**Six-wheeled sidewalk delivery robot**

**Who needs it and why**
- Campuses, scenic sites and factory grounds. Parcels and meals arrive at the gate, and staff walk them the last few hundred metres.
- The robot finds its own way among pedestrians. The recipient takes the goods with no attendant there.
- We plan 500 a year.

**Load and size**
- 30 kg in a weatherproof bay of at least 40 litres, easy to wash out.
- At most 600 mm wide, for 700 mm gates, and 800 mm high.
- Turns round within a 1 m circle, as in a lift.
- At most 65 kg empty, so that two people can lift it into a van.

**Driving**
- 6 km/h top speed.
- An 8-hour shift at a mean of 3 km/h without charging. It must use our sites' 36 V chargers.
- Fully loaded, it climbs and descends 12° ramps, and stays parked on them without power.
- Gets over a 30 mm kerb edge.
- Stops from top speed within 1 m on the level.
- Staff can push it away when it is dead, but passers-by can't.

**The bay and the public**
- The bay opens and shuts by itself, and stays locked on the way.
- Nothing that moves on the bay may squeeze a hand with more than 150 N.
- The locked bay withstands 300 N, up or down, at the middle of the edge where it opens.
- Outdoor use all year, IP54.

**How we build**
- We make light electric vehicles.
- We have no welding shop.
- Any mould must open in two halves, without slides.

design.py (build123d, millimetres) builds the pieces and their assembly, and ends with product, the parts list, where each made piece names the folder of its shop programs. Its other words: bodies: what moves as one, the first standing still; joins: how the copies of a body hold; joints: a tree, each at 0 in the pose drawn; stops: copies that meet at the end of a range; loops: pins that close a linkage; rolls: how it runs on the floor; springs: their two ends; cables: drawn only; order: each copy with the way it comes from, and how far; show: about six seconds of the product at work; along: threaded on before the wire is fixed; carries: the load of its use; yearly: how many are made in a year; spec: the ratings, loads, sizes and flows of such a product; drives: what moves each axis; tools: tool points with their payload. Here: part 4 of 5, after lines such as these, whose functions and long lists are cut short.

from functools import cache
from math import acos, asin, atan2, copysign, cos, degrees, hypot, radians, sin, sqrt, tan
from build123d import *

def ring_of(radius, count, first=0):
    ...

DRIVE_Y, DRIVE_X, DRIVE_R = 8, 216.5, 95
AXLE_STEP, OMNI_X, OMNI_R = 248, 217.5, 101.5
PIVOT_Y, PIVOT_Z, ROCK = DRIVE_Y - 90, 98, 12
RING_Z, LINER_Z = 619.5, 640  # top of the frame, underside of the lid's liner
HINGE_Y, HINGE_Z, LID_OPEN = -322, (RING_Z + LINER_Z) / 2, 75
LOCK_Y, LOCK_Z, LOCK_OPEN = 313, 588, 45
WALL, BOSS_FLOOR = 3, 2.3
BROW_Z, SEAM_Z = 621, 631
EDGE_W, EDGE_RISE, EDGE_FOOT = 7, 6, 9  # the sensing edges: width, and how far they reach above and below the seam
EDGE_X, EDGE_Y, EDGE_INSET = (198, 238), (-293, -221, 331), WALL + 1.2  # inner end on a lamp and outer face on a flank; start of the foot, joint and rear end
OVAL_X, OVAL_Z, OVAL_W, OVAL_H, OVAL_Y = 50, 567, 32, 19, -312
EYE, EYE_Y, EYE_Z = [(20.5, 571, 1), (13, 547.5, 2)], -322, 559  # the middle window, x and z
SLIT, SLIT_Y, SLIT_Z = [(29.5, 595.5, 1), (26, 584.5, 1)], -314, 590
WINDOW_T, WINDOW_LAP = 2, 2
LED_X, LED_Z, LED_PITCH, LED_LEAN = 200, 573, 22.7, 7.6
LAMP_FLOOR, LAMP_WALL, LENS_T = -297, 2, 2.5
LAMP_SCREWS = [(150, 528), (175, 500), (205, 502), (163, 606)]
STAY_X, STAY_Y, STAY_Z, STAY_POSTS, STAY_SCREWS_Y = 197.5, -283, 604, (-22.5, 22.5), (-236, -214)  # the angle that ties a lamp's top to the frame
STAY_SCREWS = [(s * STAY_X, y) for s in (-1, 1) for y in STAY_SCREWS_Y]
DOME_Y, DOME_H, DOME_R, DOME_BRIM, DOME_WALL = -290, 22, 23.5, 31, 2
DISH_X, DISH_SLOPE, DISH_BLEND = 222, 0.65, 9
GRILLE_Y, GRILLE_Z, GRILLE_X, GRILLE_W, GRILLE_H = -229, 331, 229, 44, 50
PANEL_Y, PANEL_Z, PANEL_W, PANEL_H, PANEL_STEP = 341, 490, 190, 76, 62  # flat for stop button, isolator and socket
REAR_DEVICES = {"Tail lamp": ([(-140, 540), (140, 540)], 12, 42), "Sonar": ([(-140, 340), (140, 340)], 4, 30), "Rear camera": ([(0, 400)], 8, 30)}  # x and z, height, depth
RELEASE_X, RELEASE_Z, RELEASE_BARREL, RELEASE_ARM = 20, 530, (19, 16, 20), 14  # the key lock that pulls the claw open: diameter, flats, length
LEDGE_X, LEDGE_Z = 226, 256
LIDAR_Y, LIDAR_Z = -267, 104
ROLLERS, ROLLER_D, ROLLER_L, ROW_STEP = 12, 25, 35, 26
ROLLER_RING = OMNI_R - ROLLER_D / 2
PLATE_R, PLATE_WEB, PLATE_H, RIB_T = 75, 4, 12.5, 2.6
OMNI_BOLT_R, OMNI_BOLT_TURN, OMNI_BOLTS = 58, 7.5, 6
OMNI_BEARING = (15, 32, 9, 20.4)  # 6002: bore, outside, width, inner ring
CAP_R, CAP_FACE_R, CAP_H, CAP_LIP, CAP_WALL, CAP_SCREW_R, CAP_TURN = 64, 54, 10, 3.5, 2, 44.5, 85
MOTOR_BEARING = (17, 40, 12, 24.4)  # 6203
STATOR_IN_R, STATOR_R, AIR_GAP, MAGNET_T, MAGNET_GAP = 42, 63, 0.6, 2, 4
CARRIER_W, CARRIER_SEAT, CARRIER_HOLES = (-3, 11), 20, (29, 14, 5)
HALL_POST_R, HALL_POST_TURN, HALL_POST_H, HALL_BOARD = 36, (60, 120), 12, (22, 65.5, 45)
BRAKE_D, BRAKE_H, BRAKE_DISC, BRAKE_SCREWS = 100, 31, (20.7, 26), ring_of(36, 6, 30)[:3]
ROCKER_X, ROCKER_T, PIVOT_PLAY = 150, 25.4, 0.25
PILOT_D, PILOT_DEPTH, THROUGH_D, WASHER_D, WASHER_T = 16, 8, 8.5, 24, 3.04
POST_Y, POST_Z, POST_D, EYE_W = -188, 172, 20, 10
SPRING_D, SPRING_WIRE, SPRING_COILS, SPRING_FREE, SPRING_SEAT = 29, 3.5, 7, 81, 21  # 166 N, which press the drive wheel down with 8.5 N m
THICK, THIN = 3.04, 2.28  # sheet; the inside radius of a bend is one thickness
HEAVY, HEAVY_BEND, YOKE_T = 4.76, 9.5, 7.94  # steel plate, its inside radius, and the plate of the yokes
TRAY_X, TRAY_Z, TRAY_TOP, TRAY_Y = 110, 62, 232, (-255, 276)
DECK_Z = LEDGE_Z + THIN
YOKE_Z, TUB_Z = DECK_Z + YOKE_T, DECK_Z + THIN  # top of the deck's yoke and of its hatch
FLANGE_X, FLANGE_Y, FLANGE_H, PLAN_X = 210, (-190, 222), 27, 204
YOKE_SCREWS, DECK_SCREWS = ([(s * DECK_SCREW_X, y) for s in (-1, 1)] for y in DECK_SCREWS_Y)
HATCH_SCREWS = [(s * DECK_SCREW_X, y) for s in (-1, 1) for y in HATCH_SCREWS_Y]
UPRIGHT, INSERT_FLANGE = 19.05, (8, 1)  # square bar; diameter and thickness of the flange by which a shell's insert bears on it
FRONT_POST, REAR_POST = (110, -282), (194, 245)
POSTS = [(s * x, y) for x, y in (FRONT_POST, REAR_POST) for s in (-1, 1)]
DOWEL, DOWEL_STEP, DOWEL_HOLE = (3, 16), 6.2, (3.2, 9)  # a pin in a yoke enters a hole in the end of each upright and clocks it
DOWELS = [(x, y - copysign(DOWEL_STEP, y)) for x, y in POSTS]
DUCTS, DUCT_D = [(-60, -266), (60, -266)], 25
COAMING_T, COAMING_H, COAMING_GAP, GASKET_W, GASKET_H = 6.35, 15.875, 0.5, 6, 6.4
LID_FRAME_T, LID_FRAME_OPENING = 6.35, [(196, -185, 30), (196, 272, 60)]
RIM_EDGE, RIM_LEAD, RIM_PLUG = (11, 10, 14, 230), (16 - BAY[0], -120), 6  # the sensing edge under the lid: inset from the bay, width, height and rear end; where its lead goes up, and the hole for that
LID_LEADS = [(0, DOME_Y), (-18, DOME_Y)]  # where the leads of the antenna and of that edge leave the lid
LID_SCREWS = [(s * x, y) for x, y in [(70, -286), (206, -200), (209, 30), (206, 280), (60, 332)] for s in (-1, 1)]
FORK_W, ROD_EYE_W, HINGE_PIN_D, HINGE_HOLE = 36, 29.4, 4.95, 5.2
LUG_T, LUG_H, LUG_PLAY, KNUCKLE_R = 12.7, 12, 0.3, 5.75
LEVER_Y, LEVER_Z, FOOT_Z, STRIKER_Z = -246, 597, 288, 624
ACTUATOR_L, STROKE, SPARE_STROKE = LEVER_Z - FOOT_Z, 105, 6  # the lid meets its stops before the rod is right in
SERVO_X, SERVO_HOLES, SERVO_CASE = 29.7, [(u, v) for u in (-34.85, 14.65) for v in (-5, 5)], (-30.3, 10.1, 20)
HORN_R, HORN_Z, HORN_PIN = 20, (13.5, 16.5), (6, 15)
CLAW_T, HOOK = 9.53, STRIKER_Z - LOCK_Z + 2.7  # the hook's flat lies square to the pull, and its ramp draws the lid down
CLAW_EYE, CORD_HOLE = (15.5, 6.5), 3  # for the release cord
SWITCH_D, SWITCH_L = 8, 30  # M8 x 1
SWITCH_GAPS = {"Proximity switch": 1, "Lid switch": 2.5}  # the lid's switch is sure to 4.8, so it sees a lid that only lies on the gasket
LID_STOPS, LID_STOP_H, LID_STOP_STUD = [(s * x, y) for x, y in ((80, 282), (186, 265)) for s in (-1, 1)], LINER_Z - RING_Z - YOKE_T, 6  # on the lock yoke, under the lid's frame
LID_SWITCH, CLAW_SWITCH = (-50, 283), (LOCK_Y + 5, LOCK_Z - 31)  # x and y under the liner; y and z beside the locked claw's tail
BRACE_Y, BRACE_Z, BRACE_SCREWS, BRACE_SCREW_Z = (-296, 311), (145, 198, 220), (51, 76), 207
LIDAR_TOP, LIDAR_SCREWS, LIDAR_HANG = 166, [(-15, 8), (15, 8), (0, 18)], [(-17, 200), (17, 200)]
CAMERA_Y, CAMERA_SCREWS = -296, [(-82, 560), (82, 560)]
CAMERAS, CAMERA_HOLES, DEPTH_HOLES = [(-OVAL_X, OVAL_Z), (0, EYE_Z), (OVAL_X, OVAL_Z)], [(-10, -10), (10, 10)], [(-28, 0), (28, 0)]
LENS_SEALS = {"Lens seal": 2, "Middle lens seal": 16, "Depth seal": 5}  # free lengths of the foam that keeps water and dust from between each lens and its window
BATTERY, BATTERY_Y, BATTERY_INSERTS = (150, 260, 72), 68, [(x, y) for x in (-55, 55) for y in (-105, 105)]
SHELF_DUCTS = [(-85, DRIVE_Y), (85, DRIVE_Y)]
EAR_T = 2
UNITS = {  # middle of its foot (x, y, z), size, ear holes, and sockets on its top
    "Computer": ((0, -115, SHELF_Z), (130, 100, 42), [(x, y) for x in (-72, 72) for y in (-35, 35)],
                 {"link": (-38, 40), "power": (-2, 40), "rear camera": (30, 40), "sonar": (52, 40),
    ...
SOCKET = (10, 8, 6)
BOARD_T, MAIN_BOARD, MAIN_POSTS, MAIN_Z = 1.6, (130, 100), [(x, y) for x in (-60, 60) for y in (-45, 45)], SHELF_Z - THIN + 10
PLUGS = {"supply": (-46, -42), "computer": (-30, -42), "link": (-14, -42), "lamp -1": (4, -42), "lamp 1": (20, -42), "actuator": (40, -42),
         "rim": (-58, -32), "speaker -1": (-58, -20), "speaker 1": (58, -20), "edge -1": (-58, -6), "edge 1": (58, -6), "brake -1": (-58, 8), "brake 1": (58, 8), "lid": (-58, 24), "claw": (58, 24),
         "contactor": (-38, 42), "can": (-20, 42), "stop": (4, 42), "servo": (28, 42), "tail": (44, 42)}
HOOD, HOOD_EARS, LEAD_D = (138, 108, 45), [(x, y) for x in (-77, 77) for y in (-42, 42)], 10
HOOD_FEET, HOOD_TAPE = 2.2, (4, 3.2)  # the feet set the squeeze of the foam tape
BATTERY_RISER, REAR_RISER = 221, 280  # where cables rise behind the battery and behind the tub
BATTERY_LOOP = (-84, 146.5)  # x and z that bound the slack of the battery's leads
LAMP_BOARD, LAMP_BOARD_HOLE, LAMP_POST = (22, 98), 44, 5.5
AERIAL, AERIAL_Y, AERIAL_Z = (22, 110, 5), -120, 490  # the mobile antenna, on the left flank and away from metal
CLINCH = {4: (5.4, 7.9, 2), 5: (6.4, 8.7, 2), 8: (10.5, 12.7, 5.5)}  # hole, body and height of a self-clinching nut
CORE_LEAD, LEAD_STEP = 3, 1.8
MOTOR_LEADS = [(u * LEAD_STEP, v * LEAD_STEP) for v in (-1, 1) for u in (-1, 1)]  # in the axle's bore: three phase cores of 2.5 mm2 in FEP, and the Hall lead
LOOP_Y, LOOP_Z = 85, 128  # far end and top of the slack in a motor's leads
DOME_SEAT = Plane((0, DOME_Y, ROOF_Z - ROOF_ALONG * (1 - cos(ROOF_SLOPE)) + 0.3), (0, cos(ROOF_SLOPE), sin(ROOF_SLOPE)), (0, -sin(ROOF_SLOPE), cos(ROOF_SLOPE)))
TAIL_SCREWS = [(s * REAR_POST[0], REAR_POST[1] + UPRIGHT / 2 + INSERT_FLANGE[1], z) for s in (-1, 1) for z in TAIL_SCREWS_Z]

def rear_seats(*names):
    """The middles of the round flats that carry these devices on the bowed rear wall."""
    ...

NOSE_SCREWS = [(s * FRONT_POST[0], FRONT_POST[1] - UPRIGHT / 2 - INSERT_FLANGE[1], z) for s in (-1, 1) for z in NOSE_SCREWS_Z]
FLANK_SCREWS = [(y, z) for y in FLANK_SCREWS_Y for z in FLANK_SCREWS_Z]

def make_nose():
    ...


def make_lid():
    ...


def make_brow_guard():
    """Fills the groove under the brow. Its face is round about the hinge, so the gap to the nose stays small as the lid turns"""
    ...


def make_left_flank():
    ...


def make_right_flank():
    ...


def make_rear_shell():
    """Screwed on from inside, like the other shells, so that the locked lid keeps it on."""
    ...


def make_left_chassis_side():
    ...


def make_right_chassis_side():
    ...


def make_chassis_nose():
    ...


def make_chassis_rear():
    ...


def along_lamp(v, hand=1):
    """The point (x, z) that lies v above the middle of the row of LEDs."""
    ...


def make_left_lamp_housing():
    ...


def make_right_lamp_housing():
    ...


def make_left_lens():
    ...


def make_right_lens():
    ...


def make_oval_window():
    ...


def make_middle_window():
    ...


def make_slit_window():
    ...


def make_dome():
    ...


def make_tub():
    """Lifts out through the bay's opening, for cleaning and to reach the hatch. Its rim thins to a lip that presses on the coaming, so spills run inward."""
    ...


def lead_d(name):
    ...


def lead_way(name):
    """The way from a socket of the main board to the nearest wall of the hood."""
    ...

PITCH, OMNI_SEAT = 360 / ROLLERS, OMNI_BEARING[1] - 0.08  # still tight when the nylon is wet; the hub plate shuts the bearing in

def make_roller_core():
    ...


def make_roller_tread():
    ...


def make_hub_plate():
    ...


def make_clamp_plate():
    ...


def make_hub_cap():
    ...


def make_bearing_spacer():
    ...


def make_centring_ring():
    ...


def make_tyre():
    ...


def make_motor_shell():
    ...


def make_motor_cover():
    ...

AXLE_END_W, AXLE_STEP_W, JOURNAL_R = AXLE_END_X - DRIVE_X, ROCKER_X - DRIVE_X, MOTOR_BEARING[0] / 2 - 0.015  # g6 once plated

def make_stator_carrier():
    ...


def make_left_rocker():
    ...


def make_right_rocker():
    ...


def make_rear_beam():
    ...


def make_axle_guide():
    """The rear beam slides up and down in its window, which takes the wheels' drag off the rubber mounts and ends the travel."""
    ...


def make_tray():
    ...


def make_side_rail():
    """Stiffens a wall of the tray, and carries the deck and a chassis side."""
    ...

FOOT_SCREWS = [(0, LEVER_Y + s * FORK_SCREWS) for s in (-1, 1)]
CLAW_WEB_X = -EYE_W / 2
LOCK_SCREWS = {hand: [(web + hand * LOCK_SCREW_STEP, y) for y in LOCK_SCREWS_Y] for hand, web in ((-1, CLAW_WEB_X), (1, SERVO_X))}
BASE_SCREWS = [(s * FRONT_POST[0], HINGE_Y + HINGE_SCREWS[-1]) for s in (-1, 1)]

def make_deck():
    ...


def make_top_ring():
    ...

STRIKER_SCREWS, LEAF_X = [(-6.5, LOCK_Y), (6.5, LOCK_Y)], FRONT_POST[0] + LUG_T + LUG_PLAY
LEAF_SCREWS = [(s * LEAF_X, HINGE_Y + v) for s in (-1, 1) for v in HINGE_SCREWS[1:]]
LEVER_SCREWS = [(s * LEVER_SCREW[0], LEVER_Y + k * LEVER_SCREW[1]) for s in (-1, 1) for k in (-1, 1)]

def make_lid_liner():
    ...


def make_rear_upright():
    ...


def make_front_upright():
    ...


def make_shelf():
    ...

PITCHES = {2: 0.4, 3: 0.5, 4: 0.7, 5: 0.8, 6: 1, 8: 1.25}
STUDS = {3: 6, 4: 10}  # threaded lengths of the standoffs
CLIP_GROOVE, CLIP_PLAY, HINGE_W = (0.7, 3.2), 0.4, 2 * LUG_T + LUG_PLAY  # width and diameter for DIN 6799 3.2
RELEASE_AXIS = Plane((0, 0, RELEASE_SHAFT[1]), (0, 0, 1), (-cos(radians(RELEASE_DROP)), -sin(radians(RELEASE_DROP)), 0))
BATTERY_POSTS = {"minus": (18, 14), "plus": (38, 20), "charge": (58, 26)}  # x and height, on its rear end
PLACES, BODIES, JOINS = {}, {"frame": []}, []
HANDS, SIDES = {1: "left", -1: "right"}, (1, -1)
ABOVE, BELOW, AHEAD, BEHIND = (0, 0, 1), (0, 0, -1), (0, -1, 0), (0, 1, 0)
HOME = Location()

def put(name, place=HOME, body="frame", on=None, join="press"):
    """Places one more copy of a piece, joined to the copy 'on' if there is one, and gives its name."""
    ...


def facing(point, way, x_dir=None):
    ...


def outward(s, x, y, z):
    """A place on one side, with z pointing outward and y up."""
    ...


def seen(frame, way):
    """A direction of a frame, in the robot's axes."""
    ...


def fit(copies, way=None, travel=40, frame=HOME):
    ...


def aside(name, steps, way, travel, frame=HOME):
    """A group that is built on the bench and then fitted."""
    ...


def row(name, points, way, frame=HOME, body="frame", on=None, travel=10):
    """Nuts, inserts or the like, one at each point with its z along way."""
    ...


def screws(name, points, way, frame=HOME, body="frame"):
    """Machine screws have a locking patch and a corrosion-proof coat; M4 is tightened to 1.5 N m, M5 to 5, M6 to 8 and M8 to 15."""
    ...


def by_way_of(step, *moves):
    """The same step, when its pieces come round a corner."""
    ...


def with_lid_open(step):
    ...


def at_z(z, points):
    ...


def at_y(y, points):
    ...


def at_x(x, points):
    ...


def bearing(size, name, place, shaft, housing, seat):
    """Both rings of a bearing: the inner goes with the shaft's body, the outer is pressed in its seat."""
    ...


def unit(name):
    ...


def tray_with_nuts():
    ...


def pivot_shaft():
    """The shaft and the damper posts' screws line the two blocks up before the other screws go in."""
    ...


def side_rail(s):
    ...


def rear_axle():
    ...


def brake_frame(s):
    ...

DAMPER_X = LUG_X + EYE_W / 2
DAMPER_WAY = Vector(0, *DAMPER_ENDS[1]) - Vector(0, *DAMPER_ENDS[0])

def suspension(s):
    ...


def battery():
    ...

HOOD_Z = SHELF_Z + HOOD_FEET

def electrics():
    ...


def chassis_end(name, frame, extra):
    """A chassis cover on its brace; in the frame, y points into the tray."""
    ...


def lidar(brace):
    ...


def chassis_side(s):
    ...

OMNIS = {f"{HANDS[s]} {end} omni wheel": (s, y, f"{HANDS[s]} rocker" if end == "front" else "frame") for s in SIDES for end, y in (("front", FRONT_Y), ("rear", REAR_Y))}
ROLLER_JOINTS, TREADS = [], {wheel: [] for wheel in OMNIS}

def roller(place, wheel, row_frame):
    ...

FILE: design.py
def omni_wheel(wheel):
    s, y, carrier = OMNIS[wheel]
    frame, out = facing((s * OMNI_X, y, OMNI_R), (s, 0, 0), (0, cos(radians(CAP_TURN)), sin(radians(CAP_TURN)))), (s, 0, 0)
    rows = [frame * turn * Pos(0, 0, ROW_STEP / 2) for turn in (HOME, Rot(0, 0, PITCH / 2) * Rot(180, 0, 0))]
    outer, inner = (fit(put("Hub plate", face * Rot(180, 0, 0), wheel), ABOVE, 20, face) for face in rows)
    ring = put("Centring ring", frame, wheel)
    JOINS.extend([ring, step["put"][0], "press"] for step in (outer, inner))
    steps = [outer, fit(ring, BELOW, 10, frame), inner, fit(put("Bearing spacer", rows[1] * Rot(180, 0, 0), carrier), ABOVE, 30, frame)]
    for face in rows:
        for k in range(ROLLERS):
            steps += roller(face * Rot(0, 0, PITCH * (k + 0.5)) * Pos(ROLLER_RING, 0, 0) * Rot(90, 0, 0), wheel, face)
        plate = put("Clamp plate", face, wheel)
        steps += aside(plate + " with bearing", [fit(plate), fit(bearing(OMNI_BEARING, "6002", face, carrier, wheel, plate), BELOW, 12, face)], ABOVE, 20, face)
    bolts, web, hub = ring_of(OMNI_BOLT_R, OMNI_BOLTS, OMNI_BOLT_TURN), ROW_STEP / 2 + PLATE_WEB, ROW_STEP / 2 + OMNI_BEARING[2]
    steps += [screws("Cap screw M4x40", at_z(web, bolts), ABOVE, frame, wheel), row("Lock nut M4", at_z(-web, bolts), BELOW, frame, wheel)]
    cap = rows[0] * Pos(0, 0, PLATE_H)
    return [row("Stub axle", [(s * ROCKER_X, y, OMNI_R)], out, body=carrier, travel=50), *aside(wheel, steps, out, 60),
            row("Axle washer", [(0, 0, hub)], ABOVE, frame, carrier), screws("Cap screw M8x120", [(0, 0, hub + WASHER_T)], ABOVE, frame, carrier),
            fit(put("Hub cap", cap, wheel), out, 15), screws("Tapping screw 2.9x9.5", at_z(CAP_WALL, ring_of(CAP_SCREW_R, 3)), ABOVE, cap, wheel)]


def pinned(name, x, y, z, body, clip_way):
    """A pin through a hinge or a fork at x, put in from the robot's middle, and its clip."""
    way, grip = (copysign(1, x), 0, 0), HINGE_W if name == "Hinge pin" else FORK_W
    frame = facing((x - way[0] * grip / 2, y, z), way, -Vector(clip_way))
    return [fit(put(name, frame, body), BELOW, grip + 4, frame), fit(put("E-clip", frame * Pos(0, 0, grip + CLIP_PLAY + 0.05), body), clip_way, 8)]


def lid_hinge(s):
    steps = [fit(put("Hinge lug", Pos(s * FRONT_POST[0], HINGE_Y, RING_Z))), fit(put("Hinge lug", Pos(s * LEAF_X, HINGE_Y, LINER_Z) * Rot(0, 180, 0), "lid"), (s, 0, 0), 10),
             *pinned("Hinge pin", s * (FRONT_POST[0] + LEAF_X) / 2, HINGE_Y, HINGE_Z, "frame", BELOW)]
    return aside(f"{HANDS[s]} hinge", steps, ABOVE, 20)


def proximity_switch(name, target, way, seat, nut_way):
    """A switch that looks along way at the target, and the nut that locks it on a seat so far short of that point."""
    frame = facing(target, way)
    return [fit(put(name, frame * Pos(0, 0, -SWITCH_GAPS[name])), BELOW, 25, frame), row("Thin nut M8x1", [(0, 0, -seat)], nut_way, frame, travel=SWITCH_L)]


def upper_frame():
    deck, ring = put("Deck"), put("Top ring")
    coaming, deck_yoke, lock_yoke = put("Coaming", Pos(0, 0, RING_Z), on=ring, join="glue"), put("Deck yoke", Pos(0, 0, DECK_Z)), put("Lock yoke", Pos(0, 0, RING_Z))
    posts = [*(put("Front upright", Pos(x, y, YOKE_Z)) for x, y in POSTS[:2]), *(put("Rear upright", Pos(x, y, DECK_Z)) for x, y in POSTS[2:])]
    floor = [fit(deck), row("Grommet", at_z(DECK_Z, DUCTS), ABOVE), fit(deck_yoke, ABOVE, 10), row("Dowel", at_z(DECK_Z, DOWELS[:2]), ABOVE, on=deck_yoke),
             fit(put("Actuator foot", Pos(0, LEVER_Y, YOKE_Z)), ABOVE, 10), screws("Button screw M5x10", at_z(YOKE_Z + THIN, FOOT_SCREWS), ABOVE),
             fit(posts, ABOVE, 10), screws("Cap screw M5x20", at_z(LEDGE_Z, POSTS[:2]), BELOW), screws("Cap screw M5x16", at_z(LEDGE_Z, POSTS[2:]), BELOW)]
    top = [fit(ring), row("Clinch nut M5", at_z(RING_Z - THIN, BASE_SCREWS), BELOW, on=ring), row("Grommet", at_z(RING_Z, DUCTS), ABOVE),
           fit(coaming, ABOVE, 10), fit(put("Gasket", Pos(0, 0, RING_Z + COAMING_H), on=coaming, join="glue"), ABOVE, 10),
           *lid_hinge(1), *lid_hinge(-1), screws("Button screw M5x20", at_z(RING_Z + LUG_H, BASE_SCREWS), ABOVE)]
    return [*aside("deck", floor, ABOVE, 20), screws("Button screw M5x16", at_z(YOKE_Z, YOKE_SCREWS), ABOVE), screws("Button screw M5x10", at_z(DECK_Z, DECK_SCREWS), ABOVE),
            *aside("top ring", top, ABOVE, 40), screws("Cap screw M5x25", at_z(RING_Z + LUG_H, POSTS[:2]), ABOVE), fit(lock_yoke, ABOVE, 30),
            row("Dowel", at_z(RING_Z + YOKE_T - DOWEL[1], DOWELS[2:]), ABOVE, on=lock_yoke, travel=20), screws("Cap screw M5x20", at_z(RING_Z + YOKE_T, POSTS[2:]), ABOVE),
            *proximity_switch("Lid switch", (*LID_SWITCH, LINER_Z), ABOVE, LID_STOP_H, ABOVE),
            *(fit([put(name, facing(seat, BELOW)) for name in ("Lid stop stud", "Lid stop")], ABOVE, 10) for seat in at_z(RING_Z + YOKE_T, LID_STOPS))]


def lid_and_actuator():
    skin, top = put("Lid", body="lid"), LINER_Z + THIN
    hung = lambda name, x, y, turn=0: put(name, Pos(x, y, LINER_Z) * Rot(0, 180, turn), "lid")
    lining = [fit(put("Lid liner", Pos(0, 0, LINER_Z), "lid")), row("Small grommet", at_z(LINER_Z, LID_LEADS), BELOW, body="lid"),
              fit(put("Rim edge", Pos(0, 0, LINER_Z), "lid", "Lid liner-1", "glue"), BELOW, 20), fit(put("Lid frame", Pos(0, 0, top), "lid"), ABOVE, 10),
              fit([*(hung("Lid lever", 0, LEVER_Y, turn) for turn in (0, 180)), hung("Striker", 0, LOCK_Y)], BELOW, 10),
              screws("Button screw M5x12", at_z(LINER_Z - THICK, LEVER_SCREWS), BELOW, body="lid"),
              screws("Button screw M4x10", at_z(LINER_Z - THIN, STRIKER_SCREWS), BELOW, body="lid"), *pinned("Clevis pin", 0, LOCK_Y, STRIKER_Z, "lid", BELOW)]
    steps = [fit(skin), row("Insert M5", at_z(top + LID_FRAME_T, LID_SCREWS), BELOW, body="lid", on=skin), fit(put("Brow guard", HOME, "lid", skin, "glue"), BELOW, 20),
             *(fit(put(name, DOME_SEAT.location, "lid", skin, "glue"), ABOVE, 25) for name in ("Antenna", "Dome")),
             *aside("lid liner", lining, BELOW, 40), screws("Button screw M5x16", at_z(LINER_Z, LID_SCREWS), BELOW, body="lid")]
    foot = Pos(0, LEVER_Y, FOOT_Z) * Rot(0, 0, 90)
    return [fit([put("Actuator body", foot, "actuator"), put("Actuator rod", foot, "actuator rod")], ABOVE, 370), *pinned("Clevis pin", 0, LEVER_Y, FOOT_Z, "frame", AHEAD),
            {"group": "lid", "steps": steps}, by_way_of(fit("@lid"), (0, -3, 0), (0, 0, 90)),
            by_way_of(screws("Button screw M5x20", at_z(LINER_Z - LUG_H, LEAF_SCREWS), BELOW, body="lid"), (0, 0, -100), (0, 680, 0)),
            *pinned("Clevis pin", 0, LEVER_Y, LEVER_Z, "lid", BELOW)]


LAMP_BACK = LAMP_FLOOR + LAMP_WALL + LAMP_POST + BOARD_T


def lamp(s):
    hand, (x, z) = HANDS[s].title(), along_lamp(0, s)
    housing = put(f"{hand} lamp housing")
    steps = [fit(housing), fit(put(f"{hand} lens", on=housing, join="glue"), AHEAD, 20),
             fit(put("Lamp board", facing((x, LAMP_BACK, z), AHEAD, (1, 0, 0)) * Rot(0, 0, -s * LED_LEAN)), BEHIND, 12),
             screws("Tapping screw 2.2x6.5", at_y(LAMP_BACK, [along_lamp(v, s) for v in (-LAMP_BOARD_HOLE, LAMP_BOARD_HOLE)]), BEHIND)]
    stay = put("Lamp stay", Pos(s * STAY_X, 0, 0))
    nutted = [fit(stay), row("Clinch nut M4", [(s * STAY_X, y, RING_Z - 2 * THIN) for y in STAY_SCREWS_Y], BELOW, on=stay)]
    return [*aside(f"{HANDS[s]} lamp", steps, BEHIND, 110), screws("Tapping screw 2.9x9.5", [(s * x, LAMP_FLOOR + LAMP_WALL, z) for x, z in LAMP_SCREWS], BEHIND),
            *aside(f"{HANDS[s]} lamp stay", nutted, BEHIND, 90), screws("Tapping screw 2.9x9.5", [(s * STAY_X + u, STAY_Y + THIN, STAY_Z) for u in STAY_POSTS], BEHIND)]


def nose_with_sensors():
    nose, back = put("Nose"), CAMERA_Y + THIN
    forward = lambda x, y, z: facing((x, y, z), AHEAD, (1, 0, 0))
    windows = [*(("Oval window", "Lens seal", s * OVAL_X, OVAL_Y, OVAL_Z) for s in SIDES),
               ("Middle window", "Middle lens seal", 0, EYE_Y, EYE_Z), ("Slit window", "Depth seal", 0, SLIT_Y, SLIT_Z)]
    sensors = [fit(put("Camera plate", forward(0, back, 0))), fit([*(put("Camera", forward(x, back, z)) for x, z in CAMERAS), put("Depth sensor", forward(0, back, SLIT_Z))], BEHIND, 15),
               screws("Cap screw M2x6", at_y(CAMERA_Y, [*((x + u, z + v) for x, z in CAMERAS for u, v in CAMERA_HOLES), *((u, SLIT_Z + v) for u, v in DEPTH_HOLES)]), AHEAD)]
    panes = [put(name, forward(x, y + WALL + WINDOW_T, z), on=nose, join="glue") for name, _, x, y, z in windows]
    seals = [put(seal, forward(x, y + WALL + WINDOW_T + LENS_SEALS[seal], z), on=pane, join="glue") for pane, (_, seal, x, y, z) in zip(panes, windows)]
    steps = [fit(nose), row("Flanged insert M4", NOSE_SCREWS, BEHIND, on=nose), row("Insert M4", at_y(CAMERA_Y, CAMERA_SCREWS), BEHIND, on=nose),
             fit(panes, BEHIND, 30), fit(seals, BEHIND, 30), *lamp(1), *lamp(-1),
             *(fit(put(f"{HANDS[s].title()} corner edge", on=nose, join="glue"), ABOVE, 15) for s in SIDES),
             *aside("cameras", sensors, BEHIND, 30), screws("Button screw M4x10", at_y(back, CAMERA_SCREWS), BEHIND)]
    return [{"group": "nose", "steps": steps}, with_lid_open(fit("@nose", AHEAD, 170)),
            with_lid_open(by_way_of(screws("Button screw M4x30", [(x, FRONT_POST[1] + UPRIGHT / 2, z) for x, _, z in NOSE_SCREWS], BEHIND), (0, 120, 0), (0, 0, 400))),
            with_lid_open(row("Button screw M4x8", at_z(RING_Z, STAY_SCREWS), ABOVE, travel=60))]


def flank_with_speaker(s):
    flank, inward = put(f"{HANDS[s].title()} flank"), (-s, 0, 0)
    steps = [fit(flank), row("Insert M4", at_x(s * FLANGE_X, FLANK_SCREWS), inward, on=flank),
             fit(put("Speaker", outward(s, GRILLE_X - WALL, GRILLE_Y, GRILLE_Z), on=flank, join="glue"), inward, 10),
             fit(put(f"{HANDS[s].title()} sensing edge", on=flank, join="glue"), inward, 15)]
    steps += [fit(put("Mobile antenna", outward(s, DISH_X - WALL, AERIAL_Y, AERIAL_Z), on=flank, join="glue"), inward, 10)] if s > 0 else []
    return [*aside(f"{HANDS[s]} flank", steps, (s, 0, 0), 40), screws("Button screw M4x10", at_x(s * (FLANGE_X - THIN), FLANK_SCREWS), inward)]


def lock():
    """The claw turns on a shoulder screw of its own, so that a pull on the lid doesn't load the servo."""
    servo, left, right = facing((SERVO_X, LOCK_Y, LOCK_Z), (-1, 0, 0), ABOVE), (1, 0, 0), (-1, 0, 0)
    bracket, web = put("Claw bracket"), CLAW_WEB_X - THICK
    claw = [fit(put("Claw", outward(1, -CLAW_T / 2, LOCK_Y, LOCK_Z), "claw")), row("Shoulder screw", [(CLAW_WEB_X, LOCK_Y, LOCK_Z)], left, travel=24),
            *aside("claw bracket with nut", [fit(bracket), row("Clinch nut M8x1", [(web, *CLAW_SWITCH)], right, on=bracket)], right, 15), row("Lock nut M6", [(web, LOCK_Y, LOCK_Z)], right),
            *proximity_switch("Proximity switch", (-CLAW_T / 2, *CLAW_SWITCH), left, CLINCH[SWITCH_D][2] - web - CLAW_T / 2, BELOW)]
    case, output = put("Servo case", servo), put("Servo output", servo, "horn")
    horn = [fit(put("Servo horn", servo, "horn", output)), row("Horn pin", [(-HORN_R, 0, HORN_Z[1])], ABOVE, servo, "horn"),
            screws("Button screw M3x8", [(-HORN_R, 0, HORN_Z[0])], BELOW, servo, "horn")]
    drive = [fit(put("Servo bracket")), fit([case, output], right, 45), screws("Button screw M3x6", at_z(2.5, SERVO_HOLES), ABOVE, servo),
             *aside("horn", horn, right, 8), screws("Button screw M3x6", [(0, 0, HORN_Z[1])], ABOVE, servo, "horn")]
    hanging = lambda hand: by_way_of(screws("Button screw M5x12", at_z(RING_Z - THIN - THICK, LOCK_SCREWS[hand]), BELOW), (0, 0, -85), (0, 120, 0))
    return [*aside("claw", claw, BEHIND, 150), hanging(-1), {"group": "lock servo", "steps": drive}, by_way_of(fit("@lock servo"), (12, 0, 0), (0, 150, 0)), hanging(1)]


def rear_wall():
    shell, key = put("Rear shell"), (RELEASE_X, PANEL_Y, RELEASE_Z)
    steps = [fit(shell), row("Flanged insert M4", TAIL_SCREWS, AHEAD, on=shell)]
    devices = [((-PANEL_STEP, PANEL_Y, PANEL_Z), "Isolator knob", "Isolator body"), ((0, PANEL_Y, PANEL_Z), "Stop button", "Stop contacts"),
               ((PANEL_STEP, PANEL_Y, PANEL_Z), "Charging socket", "Socket nut"), (key, "Release lock", "Release nut"),
               *((seat, name, "Panel nut") for name in REAR_DEVICES for seat in rear_seats(name))]
    for seat, outer, inner in devices:
        place = facing(seat, BEHIND, (1, 0, 0))
        steps += [fit(put(outer, place), BEHIND, 45), fit(put(inner, place), AHEAD, 45)]
    steps += [fit(put("Release cam", facing(key, BEHIND, (-1, 0, 0))), AHEAD, 10)]
    inside = lambda s: screws("Button screw M4x30", [(x, REAR_POST[1] - UPRIGHT / 2, z) for x, _, z in TAIL_SCREWS if s * x > 0], AHEAD)
    return [*aside("rear wall", steps, BEHIND, 150), *(with_lid_open(by_way_of(inside(s), (0, -120, 0), (-s * 60, 0, 0), (0, 0, 400))) for s in SIDES)]


def through_the_bay():
    """What goes in last, once all leads are plugged in."""
    z = HOOD_Z + EAR_T + HOOD[2]
    cover = put("Hood cover", Pos(0, 0, z))
    lined = [fit(cover), fit(put("Hood gasket", Pos(0, 0, z - HOOD_TAPE[1]), on=cover, join="glue"), BELOW, 10)]
    return [{"group": "hood cover", "steps": lined}, with_lid_open(fit("@hood cover", ABOVE, 480)), with_lid_open(row("Button screw M4x10", at_z(z + THIN, HOOD_EARS), ABOVE, travel=480)),
            with_lid_open(fit(put("Hatch", Pos(0, 0, DECK_Z)), ABOVE, 400)), with_lid_open(row("Button screw M5x10", at_z(TUB_Z, HATCH_SCREWS), ABOVE, travel=420)),
            with_lid_open(fit(put("Tub", Pos(0, 0, TUB_Z), on="Hatch-1", join="rests"), ABOVE, 400))]


ORDER = [*tray_with_nuts(), *unit("Converter"), *unit("Radio"), *pivot_shaft(), *rear_axle(), *suspension(1), *suspension(-1), *side_rail(1), *side_rail(-1), *electrics(), *battery(),
         *chassis_end("Chassis nose", Pos(0, BRACE_Y[0], 0), lidar), *chassis_end("Chassis rear", Pos(0, BRACE_Y[1], 0) * Rot(0, 0, 180), lambda brace: []),
         *chassis_side(1), *chassis_side(-1), *(step for wheel in OMNIS for step in omni_wheel(wheel)),
         *upper_frame(), *flank_with_speaker(1), *flank_with_speaker(-1), *lid_and_actuator(), *lock(), *rear_wall(), *nose_with_sensors(), *through_the_bay()]


# ================================================================ wiring
def cable(d, *way, finish="black rubber"):
    """A cable along straight runs and round bends. A body's name among the corners says what carries those that follow."""
    corners, body = [], "frame"
    for item in way:
        if isinstance(item, str):
            body = item
        else:
            corners.append((body, Vector(item)))
    runs = [(b - a).normalized() for (_, a), (_, b) in zip(corners, corners[1:])]
    through = [(*corners[0], runs[0])]
    for (body, at), come, go in zip(corners[1:], runs, runs[1:]):
        back = 3.2 * d * tan(radians(come.get_angle(go)) / 2)
        through += [(body, at - come * back, come), (body, at + go * back, go)] if back > 0.01 else [(body, at, go)]
    through.append((*corners[-1], runs[-1]))
    return {"d": d, "finish": finish, "through": [[body, list(at), list(heading)] for body, at, heading in through]}


def socket(name, port, aside=0):
    (x, y, z), (_, _, high), _, ports = UNITS[name]
    return Vector(x + ports[port][0] + aside, y + ports[port][1], z + high + SOCKET[2])


def over(point, z):
    return Vector(Vector(point).X, Vector(point).Y, z)

def plug(name, further=0):
    """From a socket of the main board out through its notch in the hood, to where the lead turns upward."""
    foot = Vector(*PLUGS[name], MAIN_Z + BOARD_T)
    notch = over(foot, HOOD_Z + HOOD[2] - 1.2)
    return [foot, notch, notch + lead_way(name) * (6.6 * lead_d(name) + further)]


def jumper(d, start, end, z, **look):
    """Joins two ends by a level run at height z. Each is an upright socket, or a list of corners that leads away from one."""
    first, second = (way if isinstance(way, list) else [way] for way in (start, end))
    return cable(d, *first, over(first[-1], z), over(second[-1], z), *second[::-1], **look)


def from_battery(post, end):
    """The loop behind the pack lets it down through the floor with its plugs in."""
    (x, high), (turn, top) = BATTERY_POSTS[post], BATTERY_LOOP
    loop = [(x, TRAY_Z + high), (turn + high, TRAY_Z + high), (turn + high, top - high), (end.X, top - high)]
    return [(x, BATTERY_Y + BATTERY[1] / 2 + 6, TRAY_Z + high), *at_y(BATTERY_RISER, loop)], end


def from_panel(x, depth):
    """Out of the back of a device on the rear wall, to where its lead drops behind the tub."""
    return [(x, PANEL_Y - depth, PANEL_Z), (x, REAR_RISER, PANEL_Z)]


def duct(hand, seat, z):
    """A point over one of the seven places in a duct of the deck."""
    (x, y), (u, v) = DUCTS[hand > 0], ring_of(6.5, 7, 90)[seat]
    return Vector(x + hand * u, y + v, z)


def slack_loop(s, u, v):
    """From beside the axle's end through the tray's wall, and round a U that takes the rocker's travel."""
    x, y, z = s * (SHELF_DUCTS[1][0] - LEAD_STEP + u), DRIVE_Y + u, DRIVE_R + v
    return [(x, y, z), "frame", (x, LOOP_Y - v, z), (x, LOOP_Y - v, LOOP_Z - v), (x, DRIVE_Y - min(v, LEAD_STEP), LOOP_Z - v)]


def motor_leads(s):
    rocker, at = f"{HANDS[s]} rocker", lambda w, u, v: (s * (DRIVE_X + w), DRIVE_Y + u, DRIVE_R + v)
    axle = lambda u, v: [at(-9.2 - v, u, 19), at(-9.2 - v, u, v), at(AXLE_END_W - 2, u, v), *slack_loop(s, u, v)]
    (*phases, (u, v)), gap, out, leads = MOTOR_LEADS, TRAY_X + 7 - DRIVE_X, 3 * LEAD_STEP, []
    for core, spread, pin, z in zip(phases, (-out, out, -LEAD_STEP), (-3.3, 3.3, 0), (209, 209, 213)):
        coil = [rocker, at(-12.6, spread, STATOR_IN_R + 1), at(-12.6, spread, 35)]
        leads += [jumper(CORE_LEAD, [*coil, *axle(*core)], socket("Motor driver", f"phases {s}", s * pin), z)]
    hall = [rocker, at(CARRIER_W[0] - HALL_POST_H, u, 27), *axle(u, v)]
    brake = [rocker, at(AXLE_STEP_W, 46, out), at(gap, 46, out), at(gap, -out, out), *slack_loop(s, -out, out), *plug(f"brake {s}")[::-1]]  # four cores: coil and release switch
    return [*leads, jumper(CORE_LEAD, hall, socket("Motor driver", f"hall {s}"), 225, finish="grey plastic"), cable(3, *brake)]


def nose_leads():
    back, leads = CAMERA_Y + THIN + 12, []
    for s, port in ((-1, "camera 1"), (1, "camera 3")):
        (x, z), edge = along_lamp(-LED_PITCH, s), Vector(s * (EDGE_X[1] - EDGE_W / 2), EDGE_Y[1] - 30, SEAM_Z - EDGE_FOOT + 0.5)
        leads += [jumper(3, [(s * DUCTS[1][0], back, OVAL_Z), duct(s, 0, OVAL_Z)], socket("Computer", port), 233),
                  jumper(3, [(x, LAMP_BACK, z), (x, -258, z), duct(s, 4, 420)], plug(f"lamp {s}"), 223),
                  jumper(3, [(s * (GRILLE_X - WALL - 5.5), GRILLE_Y, GRILLE_Z), (s * 150, GRILLE_Y, GRILLE_Z), duct(s, 5, GRILLE_Z)], plug(f"speaker {s}"), 219),
                  jumper(3, [edge, over(edge, 590), duct(s, 3, 470)], plug(f"edge {s}"), 229), jumper(2, edge + (0, 16, 0), edge + (0, 33, -16), 590)]
    aerial = (DISH_X - WALL - AERIAL[2] / 2, AERIAL_Y, AERIAL_Z - AERIAL[1] / 2)
    dome = ["lid", DOME_SEAT.origin, (0, DOME_Y, HINGE_Z), (0, HINGE_Y + 4, HINGE_Z), (15, HINGE_Y + 4, HINGE_Z), "frame", (92, HINGE_Y + 4, HINGE_Z), (92, -270, HINGE_Z)]  # it twists along the hinge
    (x, y), turn = LID_LEADS[1], HINGE_Y + 4
    rim = ["lid", (*RIM_LEAD, LINER_Z + THIN + 2), (*RIM_LEAD, 662), (x, y, 662), (x, y, HINGE_Z), (x, turn, HINGE_Z), (x - 15, turn, HINGE_Z),
           "frame", (-92, turn, HINGE_Z), (-92, -270, HINGE_Z)]  # so does this one
    return [*leads, jumper(3, [(0, back - 6, EYE_Z - 13), (0, back - 6, 520), duct(-1, 2, 480)], socket("Computer", "camera 2"), 211),
            jumper(3, [(-32, back - 6, SLIT_Z), (-74, back - 6, SLIT_Z), (-74, -262, 560), duct(-1, 6, 520)], socket("Computer", "depth"), 219),
            jumper(3, ["actuator", (16, LEVER_Y, 315), (26, LEVER_Y, 315), "frame", duct(1, 1, 315)], plug("actuator"), 219),
            jumper(2, [*dome, duct(1, 2, HINGE_Z)], socket("Radio", "antenna"), 209),
            jumper(3, [*rim, duct(-1, 1, HINGE_Z)], plug("rim", 18), 239),
            jumper(2, [aerial, over(aerial, 400), (190, -225, 400), duct(1, 6, 400)], socket("Radio", "mobile"), 223)]


def power_leads():
    red = {"finish": "red plastic"}
    return [jumper(5, *from_battery("plus", socket("Fuse holder", "in")), 209, **red), jumper(5, *from_battery("minus", socket("Motor driver", "minus")), 209),
            jumper(5, socket("Fuse holder", "out"), from_panel(12 - PANEL_STEP, 38), 231, **red), jumper(5, socket("Contactor", "in"), from_panel(-12 - PANEL_STEP, 38), 215, **red),
            jumper(5, socket("Contactor", "out"), socket("Motor driver", "plus"), 221, **red),
            jumper(5, *from_battery("charge", socket("Fuse block", "charge in")), 209), jumper(5, socket("Fuse block", "charge out"), from_panel(PANEL_STEP, 20), 209),
            jumper(5, socket("Contactor", "tap", 2), socket("Fuse block", "tap in"), 215, **red),
            jumper(2, socket("Contactor", "tap", -3), socket("Precharge resistor", "in"), 209, **red), jumper(2, socket("Contactor", "bypass"), socket("Precharge resistor", "out"), 209, **red),
            jumper(2.5, socket("Fuse block", "tap out"), socket("Converter", "in", -2), 233, **red), jumper(2.5, socket("Motor driver", "aux"), socket("Converter", "in", 2), 209),
            jumper(4, socket("Converter", "out"), plug("supply"), 225), jumper(4, plug("computer"), socket("Computer", "power"), 225)]


def signal_leads():
    return [jumper(3, plug("link"), socket("Computer", "link"), 227), jumper(3, plug("can"), socket("Motor driver", "can"), 227), jumper(3, plug("contactor"), socket("Contactor", "coil"), 225),
            jumper(4, Vector(0, LIDAR_Y - 6, LIDAR_TOP + 6), socket("Computer", "lidar"), 213), jumper(4, socket("Radio", "data"), socket("Computer", "radio"), 213)]


def rear_leads():
    servo, lid = (SERVO_X + 20, LOCK_Y, LOCK_Z + SERVO_CASE[0]), (*LID_SWITCH, LINER_Z - SWITCH_GAPS["Lid switch"] - SWITCH_L)
    claw = Vector(-CLAW_T / 2 - SWITCH_GAPS["Proximity switch"] - SWITCH_L, *CLAW_SWITCH)
    leads = [jumper(4, from_panel(0, 47), plug("stop"), 225), jumper(3, [servo, over(servo, 535), (28, REAR_RISER, 505)], plug("servo"), 223),
             jumper(3, [lid, over(lid, 580), (-88, REAR_RISER, 540)], plug("lid", 18), 219), jumper(3, [claw, claw - (14, 0, 0), claw - (14, 0, 24), (-30, REAR_RISER, 505)], plug("claw", 18), 219)]
    for name, end, x, z in (("Tail lamp", plug("tail"), 76, 223), ("Sonar", socket("Computer", "sonar"), 88, 229), ("Rear camera", socket("Computer", "rear camera"), 14, 223)):
        *others, back = (seat - (0, REAR_DEVICES[name][2], 0) for seat in rear_seats(name))
        leads += [jumper(3, [back + (0, 4, -11), back + (0, 4, -23), (x, REAR_RISER, back.Z - 56)], end, z),
                  *(cable(3, back, *at_y(REAR_RISER - 12, [(back.X, back.Z), (other.X, other.Z)]), other) for other in others)]
    cam, hook = (RELEASE_X - RELEASE_ARM, PANEL_Y - RELEASE_BARREL[2] + 0.5, RELEASE_Z + CORD_HOLE / 2), (CLAW_T / 2 + 0.5, LOCK_Y + CLAW_EYE[0], LOCK_Z + CLAW_EYE[1] - CORD_HOLE / 2)
    return [*leads, cable(1, cam, "claw", hook, finish="stainless steel")]  # the last is the key's release cord


# ================================================================ what the pieces are
def made(material, finish, *names, **more):
    return {name: {"folder": name.lower().replace(" ", "_"), "material": material, "finish": finish, **more} for name in names}


def bought(what, material, finish, grams, *threads, **more):
    return {"bought": what, "material": material, "finish": finish, "grams": grams, **({"threads": list(threads)} if threads else {}), **more}


def thread(d, z0, z1, at=(0, 0), male=False, pitch=None):
    return {"male": male, "d": d, "pitch": pitch or PITCHES[d], "from": [*at, z0], "to": [*at, z1]}


WHITE, GREY, STEEL, ALU, BLACK = "#f6f6f6 paint", "#8e8e94 paint", "zinc steel", "aluminium", "black plastic"
MADE = {**made("PC-ABS", WHITE, "Nose", "Lid"),
        **made("PC-ABS", GREY, "Left flank", "Right flank", "Rear shell", "Left chassis side", "Right chassis side", "Chassis nose", "Chassis rear"),
        **made("ABS", "#a4a4a8 plastic", "Left lamp housing", "Right lamp housing"), **made("PC", "clear", "Left lens", "Right lens"),
        **made("acrylic", "#18181a plastic", "Oval window", "Middle window", "Slit window"), **made("ASA", "#cfcfd1 plastic", "Dome"), **made("ASA", "#b0b0b4 plastic", "Hub cap"),
        **made("foam", "dark grey", "Tub"), **made("PA6-GF30", "#1c1c1c plastic", "Hub plate", "Clamp plate"), **made("PA6", "#1c1c1c plastic", "Roller core"),
        **made("TPU", "#1c1c1c rubber", "Roller tread"), **made("rubber NR", "#2a2a2a rubber", "Tyre"),
        **made("aluminium 6061-T6", "#2a2a2a paint", "Motor shell", "Motor cover"),
        **made("aluminium 6061-T6", ALU, "Stator carrier", "Left rocker", "Right rocker", "Rear beam", "Bearing spacer", "Centring ring"),
        **made("aluminium 6061-T6", ALU, "Front upright", "Rear upright"),
        **made("aluminium 5052-H32", ALU, "Tray", "Side rail", "Deck", "Top ring", "Lid liner", "Shelf", "Brace", "Lidar bracket", "Lamp stay", "Hatch", "Belly plate", "Camera plate", "Hood cover"),
        **made("stainless steel 304", "stainless steel", "Claw bracket", "Servo bracket", "Lid lever", "Actuator foot", "Striker", "Axle washer", "Shaft washer", "Spring"),
        **made("stainless steel 303", "stainless steel", "Stub axle", "Damper post"), **made("alloy steel 42CrMo4", "nickel", "Pivot shaft", "Motor axle"),
        **made("structural steel S355", STEEL, "Shaft block", "Axle clamp", "Axle bracket", "Stop bracket", "Deck yoke", "Lock yoke", "Hinge lug", "Claw"),
        **made("FR4", "green", "Main board", "Lamp board", "Hall board"), **made("ABS V0", BLACK, "Board hood"),
        **made("aluminium 5052-H32", ALU, "Coaming"), **made("aluminium 6061-T6", ALU, "Lid frame"),
        **made("PA12", WHITE, "Brow guard"), **made("acetal (POM)", BLACK, "Axle guide")}

SCREW_KINDS = {"Cap screw": "ISO4762", "Button screw": "ISO7380", "Tapping screw": "TAPPING"}
STANDARD = {**{name: f"{SCREW_KINDS[name.rpartition(' ')[0]]} {name.split()[-1]}" for name in PLACES if name.rpartition(" ")[0] in SCREW_KINDS},
            "Lock nut M4": "ISO10511 M4", "Lock nut M6": "ISO7040 M6", "Clinch nut M4": "CLINCH M4", "Clinch nut M5": "CLINCH M5", "Clinch standoff": "STANDOFF M3x10",
            "Insert M4": "INSERT M4x8", "Insert M5": "INSERT M5x8", "E-clip": "DIN6799 3.2", "O-ring": "ORING 136x2",
            "Dowel": "ISO2338 3x16", "Stator pin": "ISO2338 3x8", "Thin nut M8x1": "ISO4035 M8x1"}
BLACKENED = ("Cap screw M4x40", "Lock nut M4")  # in the omni wheels

MOTOR = "frameless outer-rotor motor 140 x 26, 24 slots, 20 poles of N40SH on a steel ring, 36 V 300 W, 12 N m, peak 25 N m"
BRAKE = "enclosed spring-applied brake 16 N m, 12 V 12 W, IP65, 100 x 31, with splined steel hub, and a latching key release with NC monitoring switch"
DAMPER = "oil damper for a coil spring, 108 between 8 mm eyes at mid-stroke, stroke 30, 1 N s/mm closing, 10 N s/mm opening with relief at 400 N"
ACTUATOR = "in-line electric linear actuator 12 V 2 A, 400 N, 25 mm/s, stroke 105, IP65, with end switches and an overload clutch that slips both ways at 500 N"
SERVO = "waterproof digital servo 40 x 20, 5 V, 2 N m, 25-tooth spline"
BUMP_STOP, MOUNT = "bump stop of hard polyurethane 20 x 15, 95 shore a, 1100 N/mm, stud M6", "bonded rubber bobbin 40 x 30, female M8 at both ends"
LID_BUMPER = "screw-in bumper of hard polyurethane 20 x 12.5, 90 shore a, 800 N/mm, stud M6"
STOP_BUTTON, ISOLATOR = "sealed emergency stop switch IP65 for a 22 mm hole, latching, 2 NC, 10 A", "keyed battery isolator switch 22 mm, 48 V 50 A, IP65"
CHARGING, HARD = "sealed charging socket M16 with cap, 2 poles, 60 V 10 A", "stainless steel 420, hardened"
KEY_LOCK, SENSING_EDGE = "weatherproof cam lock 19 x 20, quarter turn", "self-adhesive pressure-sensitive safety edge 7 x 15, trips at 10 N, IP65"
BOUGHT = {
    "Stator core": bought(MOTOR, "electrical steel", "dark grey steel", 830), "Stator winding": bought(MOTOR, "copper", "copper", 400),
    "Magnet ring": bought(MOTOR, "neodymium", "nickel", 490),
    **{f"Bearing {size} {ring} ring": bought(f"sealed ball bearing {size}-2RS, {bore} x {outside} x {wide}", "steel", "steel", grams)
       for size, (bore, outside, wide, _), rings in ((6002, OMNI_BEARING, (8, 22)), (6203, MOTOR_BEARING, (18, 47))) for ring, grams in zip(("inner", "outer"), rings)},
    "Encoder ring": bought("magnetic encoder ring 62 x 48 x 2, 64 poles", "bonded ferrite", BLACK, 9),
    "Brake body": bought(BRAKE, "steel", STEEL, 1190, *(thread(5, 0, 12, at) for at in BRAKE_SCREWS)), "Brake disc": bought(BRAKE, "steel with friction linings", "brown", 85),
    "Brake hub": bought(BRAKE, "steel", "blackened steel", 45), "Brake release": bought(BRAKE, "steel", "blackened steel", 13),
    "Brake seal": bought("V-ring seal for a 48 mm shaft, nbr", "rubber", "black rubber", 4.5),
    "Shaft seal": bought("rotary shaft seal 17 x 30 x 7, type A, nbr", "rubber", "black rubber", 7.4),
    "Flanged insert M4": bought("flanged brass heat-set insert M4 x 8, flange 8 x 1", "brass", "brass", 0.8, thread(4, INSERT_FLANGE[1], -8)),
    "Hall post": bought("brass spacing bolt M3, 12 high, stud 6", "brass", "brass", 2.7, thread(3, -0.75, -6, male=True), thread(3, HALL_POST_H, 6)),
    "Hood post": bought("brass spacing bolt M4, 45 high, stud 10", "brass", "brass", 16, thread(4, -1, -STUDS[4], male=True), thread(4, HOOD[2], HOOD[2] - STUDS[4])),
    "Bush": bought("flanged plain bush 25 x 28 x 11.5, flange 35, wrapped bronze with a ptfe lining, 140 MPa", "bronze", "bronze", 15),
    "Damper body": bought(DAMPER, "aluminium", "black", 55, thread(20, 13, 35, male=True, pitch=1)), "Damper rod": bought(DAMPER, "steel", "chrome", 45),
    "Preload collar": bought("spring seat nut M20x1, 30 x 5", "aluminium", ALU, 5, thread(20, SPRING_SEAT - 5, SPRING_SEAT, pitch=1)),
    "Shoulder screw": bought("shoulder screw 8 x 10, M6, ISO 7379, 12.9, zinc flake coated", "alloy steel 12.9", "grey steel", 11, thread(6, -2.6, -11, male=True)),
    "Stop stud": bought(BUMP_STOP, "steel", STEEL, 7, thread(6, 0, 18, male=True)), "Stop rubber": bought(BUMP_STOP, "polyurethane rubber", "black rubber", 4),
    "Lid stop stud": bought(LID_BUMPER, "steel", STEEL, 4.3, thread(6, 0, LID_STOP_STUD, male=True)), "Lid stop": bought(LID_BUMPER, "polyurethane rubber", "black rubber", 3.7),
    "Mount plate": bought(MOUNT, "steel", STEEL, 22, thread(8, 0, 8)), "Mount rubber": bought(MOUNT, "rubber, 55 shore a", "black rubber", 37),
    "Hinge pin": bought("headed pin 5 x 28.5 with a groove for an E-clip, hardened stainless", HARD, "stainless steel", 4.9),
    "Clevis pin": bought("headed pin 5 x 38.8 with a groove for an E-clip, hardened stainless", HARD, "stainless steel", 6.4),
    "Roller pin": bought("hardened dowel pin 5 m6 x 45, stainless, ISO 8734", HARD, "stainless steel", 6.9),
    "Grommet": bought("push-in rubber grommet for a 25 mm hole, 25 x 19, 2 mm panel", "rubber", "black rubber", 3),
    "Small grommet": bought("split rubber grommet for a 10 mm hole, sealing on a 3 mm cable, 2 mm panel", "rubber", "black rubber", 0.7),
    "Edge trim": bought("self-adhesive rubber edge trim for 3 mm sheet, 120 long", "rubber", "black rubber", 1.6),
    "Potting": bought("neutral-cure silicone potting compound", "silicone", "grey rubber", 0.8),
    "Cable bush": bought("oval rubber cable bush for a slot 8.8 x 16", "rubber", "black rubber", 0.2),
    "Gasket": bought("self-adhesive sealing tape 6 x 6.4, soft epdm foam, under 8 kPa at 30% squeeze", "foam", "dark grey", 6),
    "Hood gasket": bought("self-adhesive sealing tape 4 x 3.2, soft foam", "foam", "dark grey", 0.5),
    **{name: bought(f"self-adhesive lens gasket, {long} thick, closed-cell foam", "foam", "black", 0.1) for name, long in LENS_SEALS.items()},
    **{f"{hand.title()} corner edge": bought(SENSING_EDGE + ", 110 long, with a lead at each end", "rubber", "black rubber", 8) for hand in HANDS.values()},
    **{f"{hand.title()} sensing edge": bought(SENSING_EDGE + ", 560 long, with 8k2 end resistor", "rubber", "black rubber", 40) for hand in HANDS.values()},
    "Rim edge": bought("self-adhesive pressure-sensitive safety edge 10 x 14, trips at 10 N and gives 7 mm more below 100 N, IP65, 1100 long, with 8k2 end resistor and a lead out of its back",
                       "rubber", "black rubber", 100),
    "Actuator body": bought(ACTUATOR, "aluminium", ALU, 520), "Actuator rod": bought(ACTUATOR, "stainless steel", "stainless steel", 110),
    "Servo case": bought(SERVO, "pa6, glass-filled", BLACK, 58.8), "Servo output": bought(SERVO, "brass", "brass", 1.2, thread(3, 15.2, 8.5)),
    "Servo horn": bought("aluminium servo horn, 25 teeth, hole at 20", "aluminium", ALU, 2),
    "Horn pin": bought("aluminium round spacer M3 x 15, threaded, outside 6", "aluminium", ALU, 0.9, thread(3, 0, HORN_PIN[1])),
    "Battery": bought("lithium battery pack 36 V 20 Ah, 720 Wh, IP67, with protection board and thermistor", "abs", "#2b4f8c plastic", 4600, *(thread(5, 0, 9, at) for at in BATTERY_INSERTS)),
    "Computer": bought("fanless navigation computer 12 V 25 W, IP65", "aluminium", "black", 850),
    "Motor driver": bought("dual brushless motor driver 36 V, 2 x 15 A, peak 2 x 30 A, CAN, hardware enable input, IP65", "aluminium", ALU, 420),
    "Contactor": bought("sealed dc contactor 48 V 50 A, coil 12 V 3 W, with auxiliary contact", "pa6", BLACK, 190), "Fuse holder": bought("sealed fuse holder with 40 A 58 V fuse", "pa6", BLACK, 50),
    "Fuse block": bought("sealed two-way fuse block with 7.5 A and 10 A 58 V blade fuses", "pa6", BLACK, 45),
    "Precharge resistor": bought("aluminium-housed resistor 100 ohm 25 W, IP65", "aluminium", ALU, 16),
    "Converter": bought("dc converter 36 V to 12 V 10 A, short-circuit proof, IP67", "aluminium", ALU, 280),
    "Radio": bought("mobile radio, satellite receiver and inertial unit, USB 5 V 3 W, IP65", "aluminium", "black", 190),
    "Antenna": bought("active satellite antenna 26 x 12", "ceramic", BLACK, 18),
    "Mobile antenna": bought("self-adhesive LTE antenna 110 x 22, 700 to 2700 MHz, IP67", "abs", BLACK, 20),
    "Lidar": bought("planar lidar 270 deg, 25 m, 12 V 3 W, IP65", "aluminium", "#6e6e74 plastic", 130, *(thread(3, LIDAR_TOP - LIDAR_Z, LIDAR_TOP - LIDAR_Z - 8, at) for at in LIDAR_SCREWS)),
    "Camera": bought("sealed camera module 26 x 26, USB 5 V 1 W, IP67", "aluminium", "black", 22, *(thread(2, 0, -6, at) for at in CAMERA_HOLES)),
    "Depth sensor": bought("sealed time-of-flight depth sensor, USB 5 V 2 W, IP67", "aluminium", "black", 28, *(thread(2, 0, -6, at) for at in DEPTH_HOLES)),
    "Speaker": bought("weatherproof loudspeaker in an oval frame 48 x 54, 8 ohm, 2 W", "steel", "black", 11),
    "Proximity switch": bought("inductive proximity switch M8x1 x 30, 2 mm on all metals, NPN, 12 V 10 mA, IP67", "stainless steel", "stainless steel", 9,
                               thread(SWITCH_D, 0, -SWITCH_L, male=True, pitch=1)),
    "Lid switch": bought("inductive proximity switch M8x1 x 30, non-flush, 6 mm on all metals, NPN, 12 V 10 mA, IP67", "stainless steel", "stainless steel", 9,
                         thread(SWITCH_D, 0, -SWITCH_L, male=True, pitch=1)),
    "Tail lamp": bought("red LED lamp with reflector lens for a 22 mm hole, 12 V 20 mA, IP67", "pc", "red plastic", 20, thread(22, -0.5, -13, male=True, pitch=1.5)),
    "Sonar": bought("ultrasonic range sensor for a 22 mm hole, 120 deg, 2.5 m, serial bus, 5 V 0.2 W, IP67", "pa6", BLACK, 18, thread(22, -0.5, -13, male=True, pitch=1.5)),
    "Rear camera": bought("flush camera for a 22 mm hole, 190 deg, USB 5 V 1 W, IP67", "aluminium", "black", 30, thread(22, -0.5, -13, male=True, pitch=1.5)),
    "Panel nut": bought("plastic panel nut M22x1.5", "pa6", BLACK, 0.9, thread(22, -WALL, -WALL - 3, pitch=1.5)),
    "Clinch nut M8x1": bought("self-clinching nut M8x1 for stainless sheet", HARD, "stainless steel", 3.5, thread(SWITCH_D, -0.9, CLINCH[SWITCH_D][2], pitch=1)),
    "Release lock": bought(KEY_LOCK, "zinc", "chrome", 36, thread(RELEASE_BARREL[0], -0.5, -16, male=True, pitch=1), thread(5, -RELEASE_BARREL[2], 7 - RELEASE_BARREL[2])),
    "Release nut": bought(KEY_LOCK, "steel", STEEL, 3.2, thread(RELEASE_BARREL[0], -WALL, -WALL - 3, pitch=1)),
    "Release cam": bought(KEY_LOCK, "steel", STEEL, 6, thread(5, -RELEASE_BARREL[2], 5 - RELEASE_BARREL[2], male=True)),
    "Stop button": bought(STOP_BUTTON, "pa6", "red plastic", 28, thread(22, -0.5, -13, male=True, pitch=1.5)),
    "Stop contacts": bought(STOP_BUTTON, "pa6", "grey plastic", 32, thread(22, -WALL, -14, pitch=1.5)),
    "Isolator knob": bought(ISOLATOR, "pa6", BLACK, 25, thread(22, -0.5, -13, male=True, pitch=1.5)),
    "Isolator body": bought(ISOLATOR, "pa6", BLACK, 95, thread(22, -WALL, -14, pitch=1.5)),
    "Charging socket": bought(CHARGING, "brass", BLACK, 24, thread(16, -0.5, -12, male=True, pitch=1)),
    "Socket nut": bought(CHARGING, "brass", "nickel", 3, thread(16, -WALL, -WALL - 3, pitch=1))}


# ================================================================ joints
def hinge(name, on, moves, at, axis=(1, 0, 0), **more):
    return {"name": name, "type": "hinge", "on": on, "moves": moves, "at": list(at), "axis": list(axis), **more}


def slide(name, on, at, axis, travel):
    return {"name": name, "type": "slide", "on": on, "moves": name, "at": list(at), "axis": list(axis), "range": travel}


def side_joints(s):
    hand, post, release = HANDS[s], (s * DAMPER_X, POST_Y, POST_Z), brake_frame(s) * RELEASE_AXIS.offset(BRAKE_D / 2).location
    brake = [f"{name}-{SIDES.index(s) + 1}" for name in ("Brake body", "Brake release")]
    return [hinge(f"{hand} rocker", "frame", f"{hand} rocker", (s * (ROCKER_X - ROCKER_T / 2), PIVOT_Y, PIVOT_Z), range=[-ROCK, ROCK]),
            hinge(f"{hand} drive wheel", f"{hand} rocker", f"{hand} drive wheel", (s * DRIVE_X, DRIVE_Y, DRIVE_R)),
            hinge(f"{hand} brake release", f"{hand} rocker", f"{hand} brake release", release.position, seen(release, ABOVE), holds_by=brake),
            hinge(f"{hand} damper", "frame", f"{hand} damper", post, range=[-2, 2]), slide(f"{hand} damper rod", f"{hand} damper", post, DAMPER_WAY.normalized(), [-11, 11])]


JOINTS = [*side_joints(1), *side_joints(-1), *(hinge(wheel, carrier, wheel, (s * OMNI_X, y, OMNI_R)) for wheel, (s, y, carrier) in OMNIS.items()), *ROLLER_JOINTS,
          *(hinge(name, "frame", name, (x, LOCK_Y, LOCK_Z), (-1, 0, 0), range=[0, LOCK_OPEN]) for name, x in (("horn", SERVO_X - 10), ("claw", 0))),
          hinge("lid", "frame", "lid", (0, HINGE_Y, HINGE_Z), range=[0, LID_OPEN], after={"horn": LOCK_OPEN}),
          hinge("actuator", "frame", "actuator", (0, LEVER_Y, FOOT_Z), range=[-2, 4]),
          slide("actuator rod", "actuator", (0, LEVER_Y, FOOT_Z), ABOVE, [0, STROKE - SPARE_STROKE])]
WHEEL_SPEED = degrees(6000 / 3.6 / DRIVE_R)  # 6 km/h

if __name__ == "__main__":
    assembly = Compound(children=[
        *[place * make_nose() for place in PLACES["Nose"]],  # Nose
        *[place * make_lid() for place in PLACES["Lid"]],  # Lid
        *[place * make_brow_guard() for place in PLACES["Brow guard"]],  # Brow guard
        *[place * make_left_flank() for place in PLACES["Left flank"]],  # Left flank
        *[place * make_right_flank() for place in PLACES["Right flank"]],  # Right flank
        *[place * make_rear_shell() for place in PLACES["Rear shell"]],  # Rear shell
        *[place * make_left_chassis_side() for place in PLACES["Left chassis side"]],  # Left chassis side
        *[place * make_right_chassis_side() for place in PLACES["Right chassis side"]],  # Right chassis side
        *[place * make_chassis_nose() for place in PLACES["Chassis nose"]],  # Chassis nose
        *[place * make_chassis_rear() for place in PLACES["Chassis rear"]],  # Chassis rear
        *[place * make_left_lamp_housing() for place in PLACES["Left lamp housing"]],  # Left lamp housing
        *[place * make_right_lamp_housing() for place in PLACES["Right lamp housing"]],  # Right lamp housing
        *[place * make_left_lens() for place in PLACES["Left lens"]],  # Left lens
        *[place * make_right_lens() for place in PLACES["Right lens"]],  # Right lens
        *[place * make_oval_window() for place in PLACES["Oval window"]],  # Oval window
        *[place * make_middle_window() for place in PLACES["Middle window"]],  # Middle window
        *[place * make_slit_window() for place in PLACES["Slit window"]],  # Slit window
        *[place * make_dome() for place in PLACES["Dome"]],  # Dome
        *[place * make_hub_cap() for place in PLACES["Hub cap"]],  # Hub cap
        *[place * make_tub() for place in PLACES["Tub"]],  # Tub
        *[place * make_hub_plate() for place in PLACES["Hub plate"]],  # Hub plate
        *[place * make_clamp_plate() for place in PLACES["Clamp plate"]],  # Clamp plate
        *[place * make_roller_core() for place in PLACES["Roller core"]],  # Roller core
        *[place * make_roller_tread() for place in PLACES["Roller tread"]],  # Roller tread
        *[place * make_tyre() for place in PLACES["Tyre"]],  # Tyre
        *[place * make_motor_shell() for place in PLACES["Motor shell"]],  # Motor shell
        *[place * make_motor_cover() for place in PLACES["Motor cover"]],  # Motor cover
        *[place * make_stator_carrier() for place in PLACES["Stator carrier"]],  # Stator carrier
        *[place * make_left_rocker() for place in PLACES["Left rocker"]],  # Left rocker
        *[place * make_right_rocker() for place in PLACES["Right rocker"]],  # Right rocker
        *[place * make_rear_beam() for place in PLACES["Rear beam"]],  # Rear beam
        *[place * make_axle_guide() for place in PLACES["Axle guide"]],  # Axle guide
        *[place * make_bearing_spacer() for place in PLACES["Bearing spacer"]],  # Bearing spacer
        *[place * make_centring_ring() for place in PLACES["Centring ring"]],  # Centring ring
        *[place * make_front_upright() for place in PLACES["Front upright"]],  # Front upright
        *[place * make_rear_upright() for place in PLACES["Rear upright"]],  # Rear upright
        *[place * make_tray() for place in PLACES["Tray"]],  # Tray
        *[place * make_side_rail() for place in PLACES["Side rail"]],  # Side rail
        *[place * make_deck() for place in PLACES["Deck"]],  # Deck
        *[place * make_top_ring() for place in PLACES["Top ring"]],  # Top ring
        *[place * make_lid_liner() for place in PLACES["Lid liner"]],  # Lid liner
        *[place * make_shelf() for place in PLACES["Shelf"]],  # Shelf
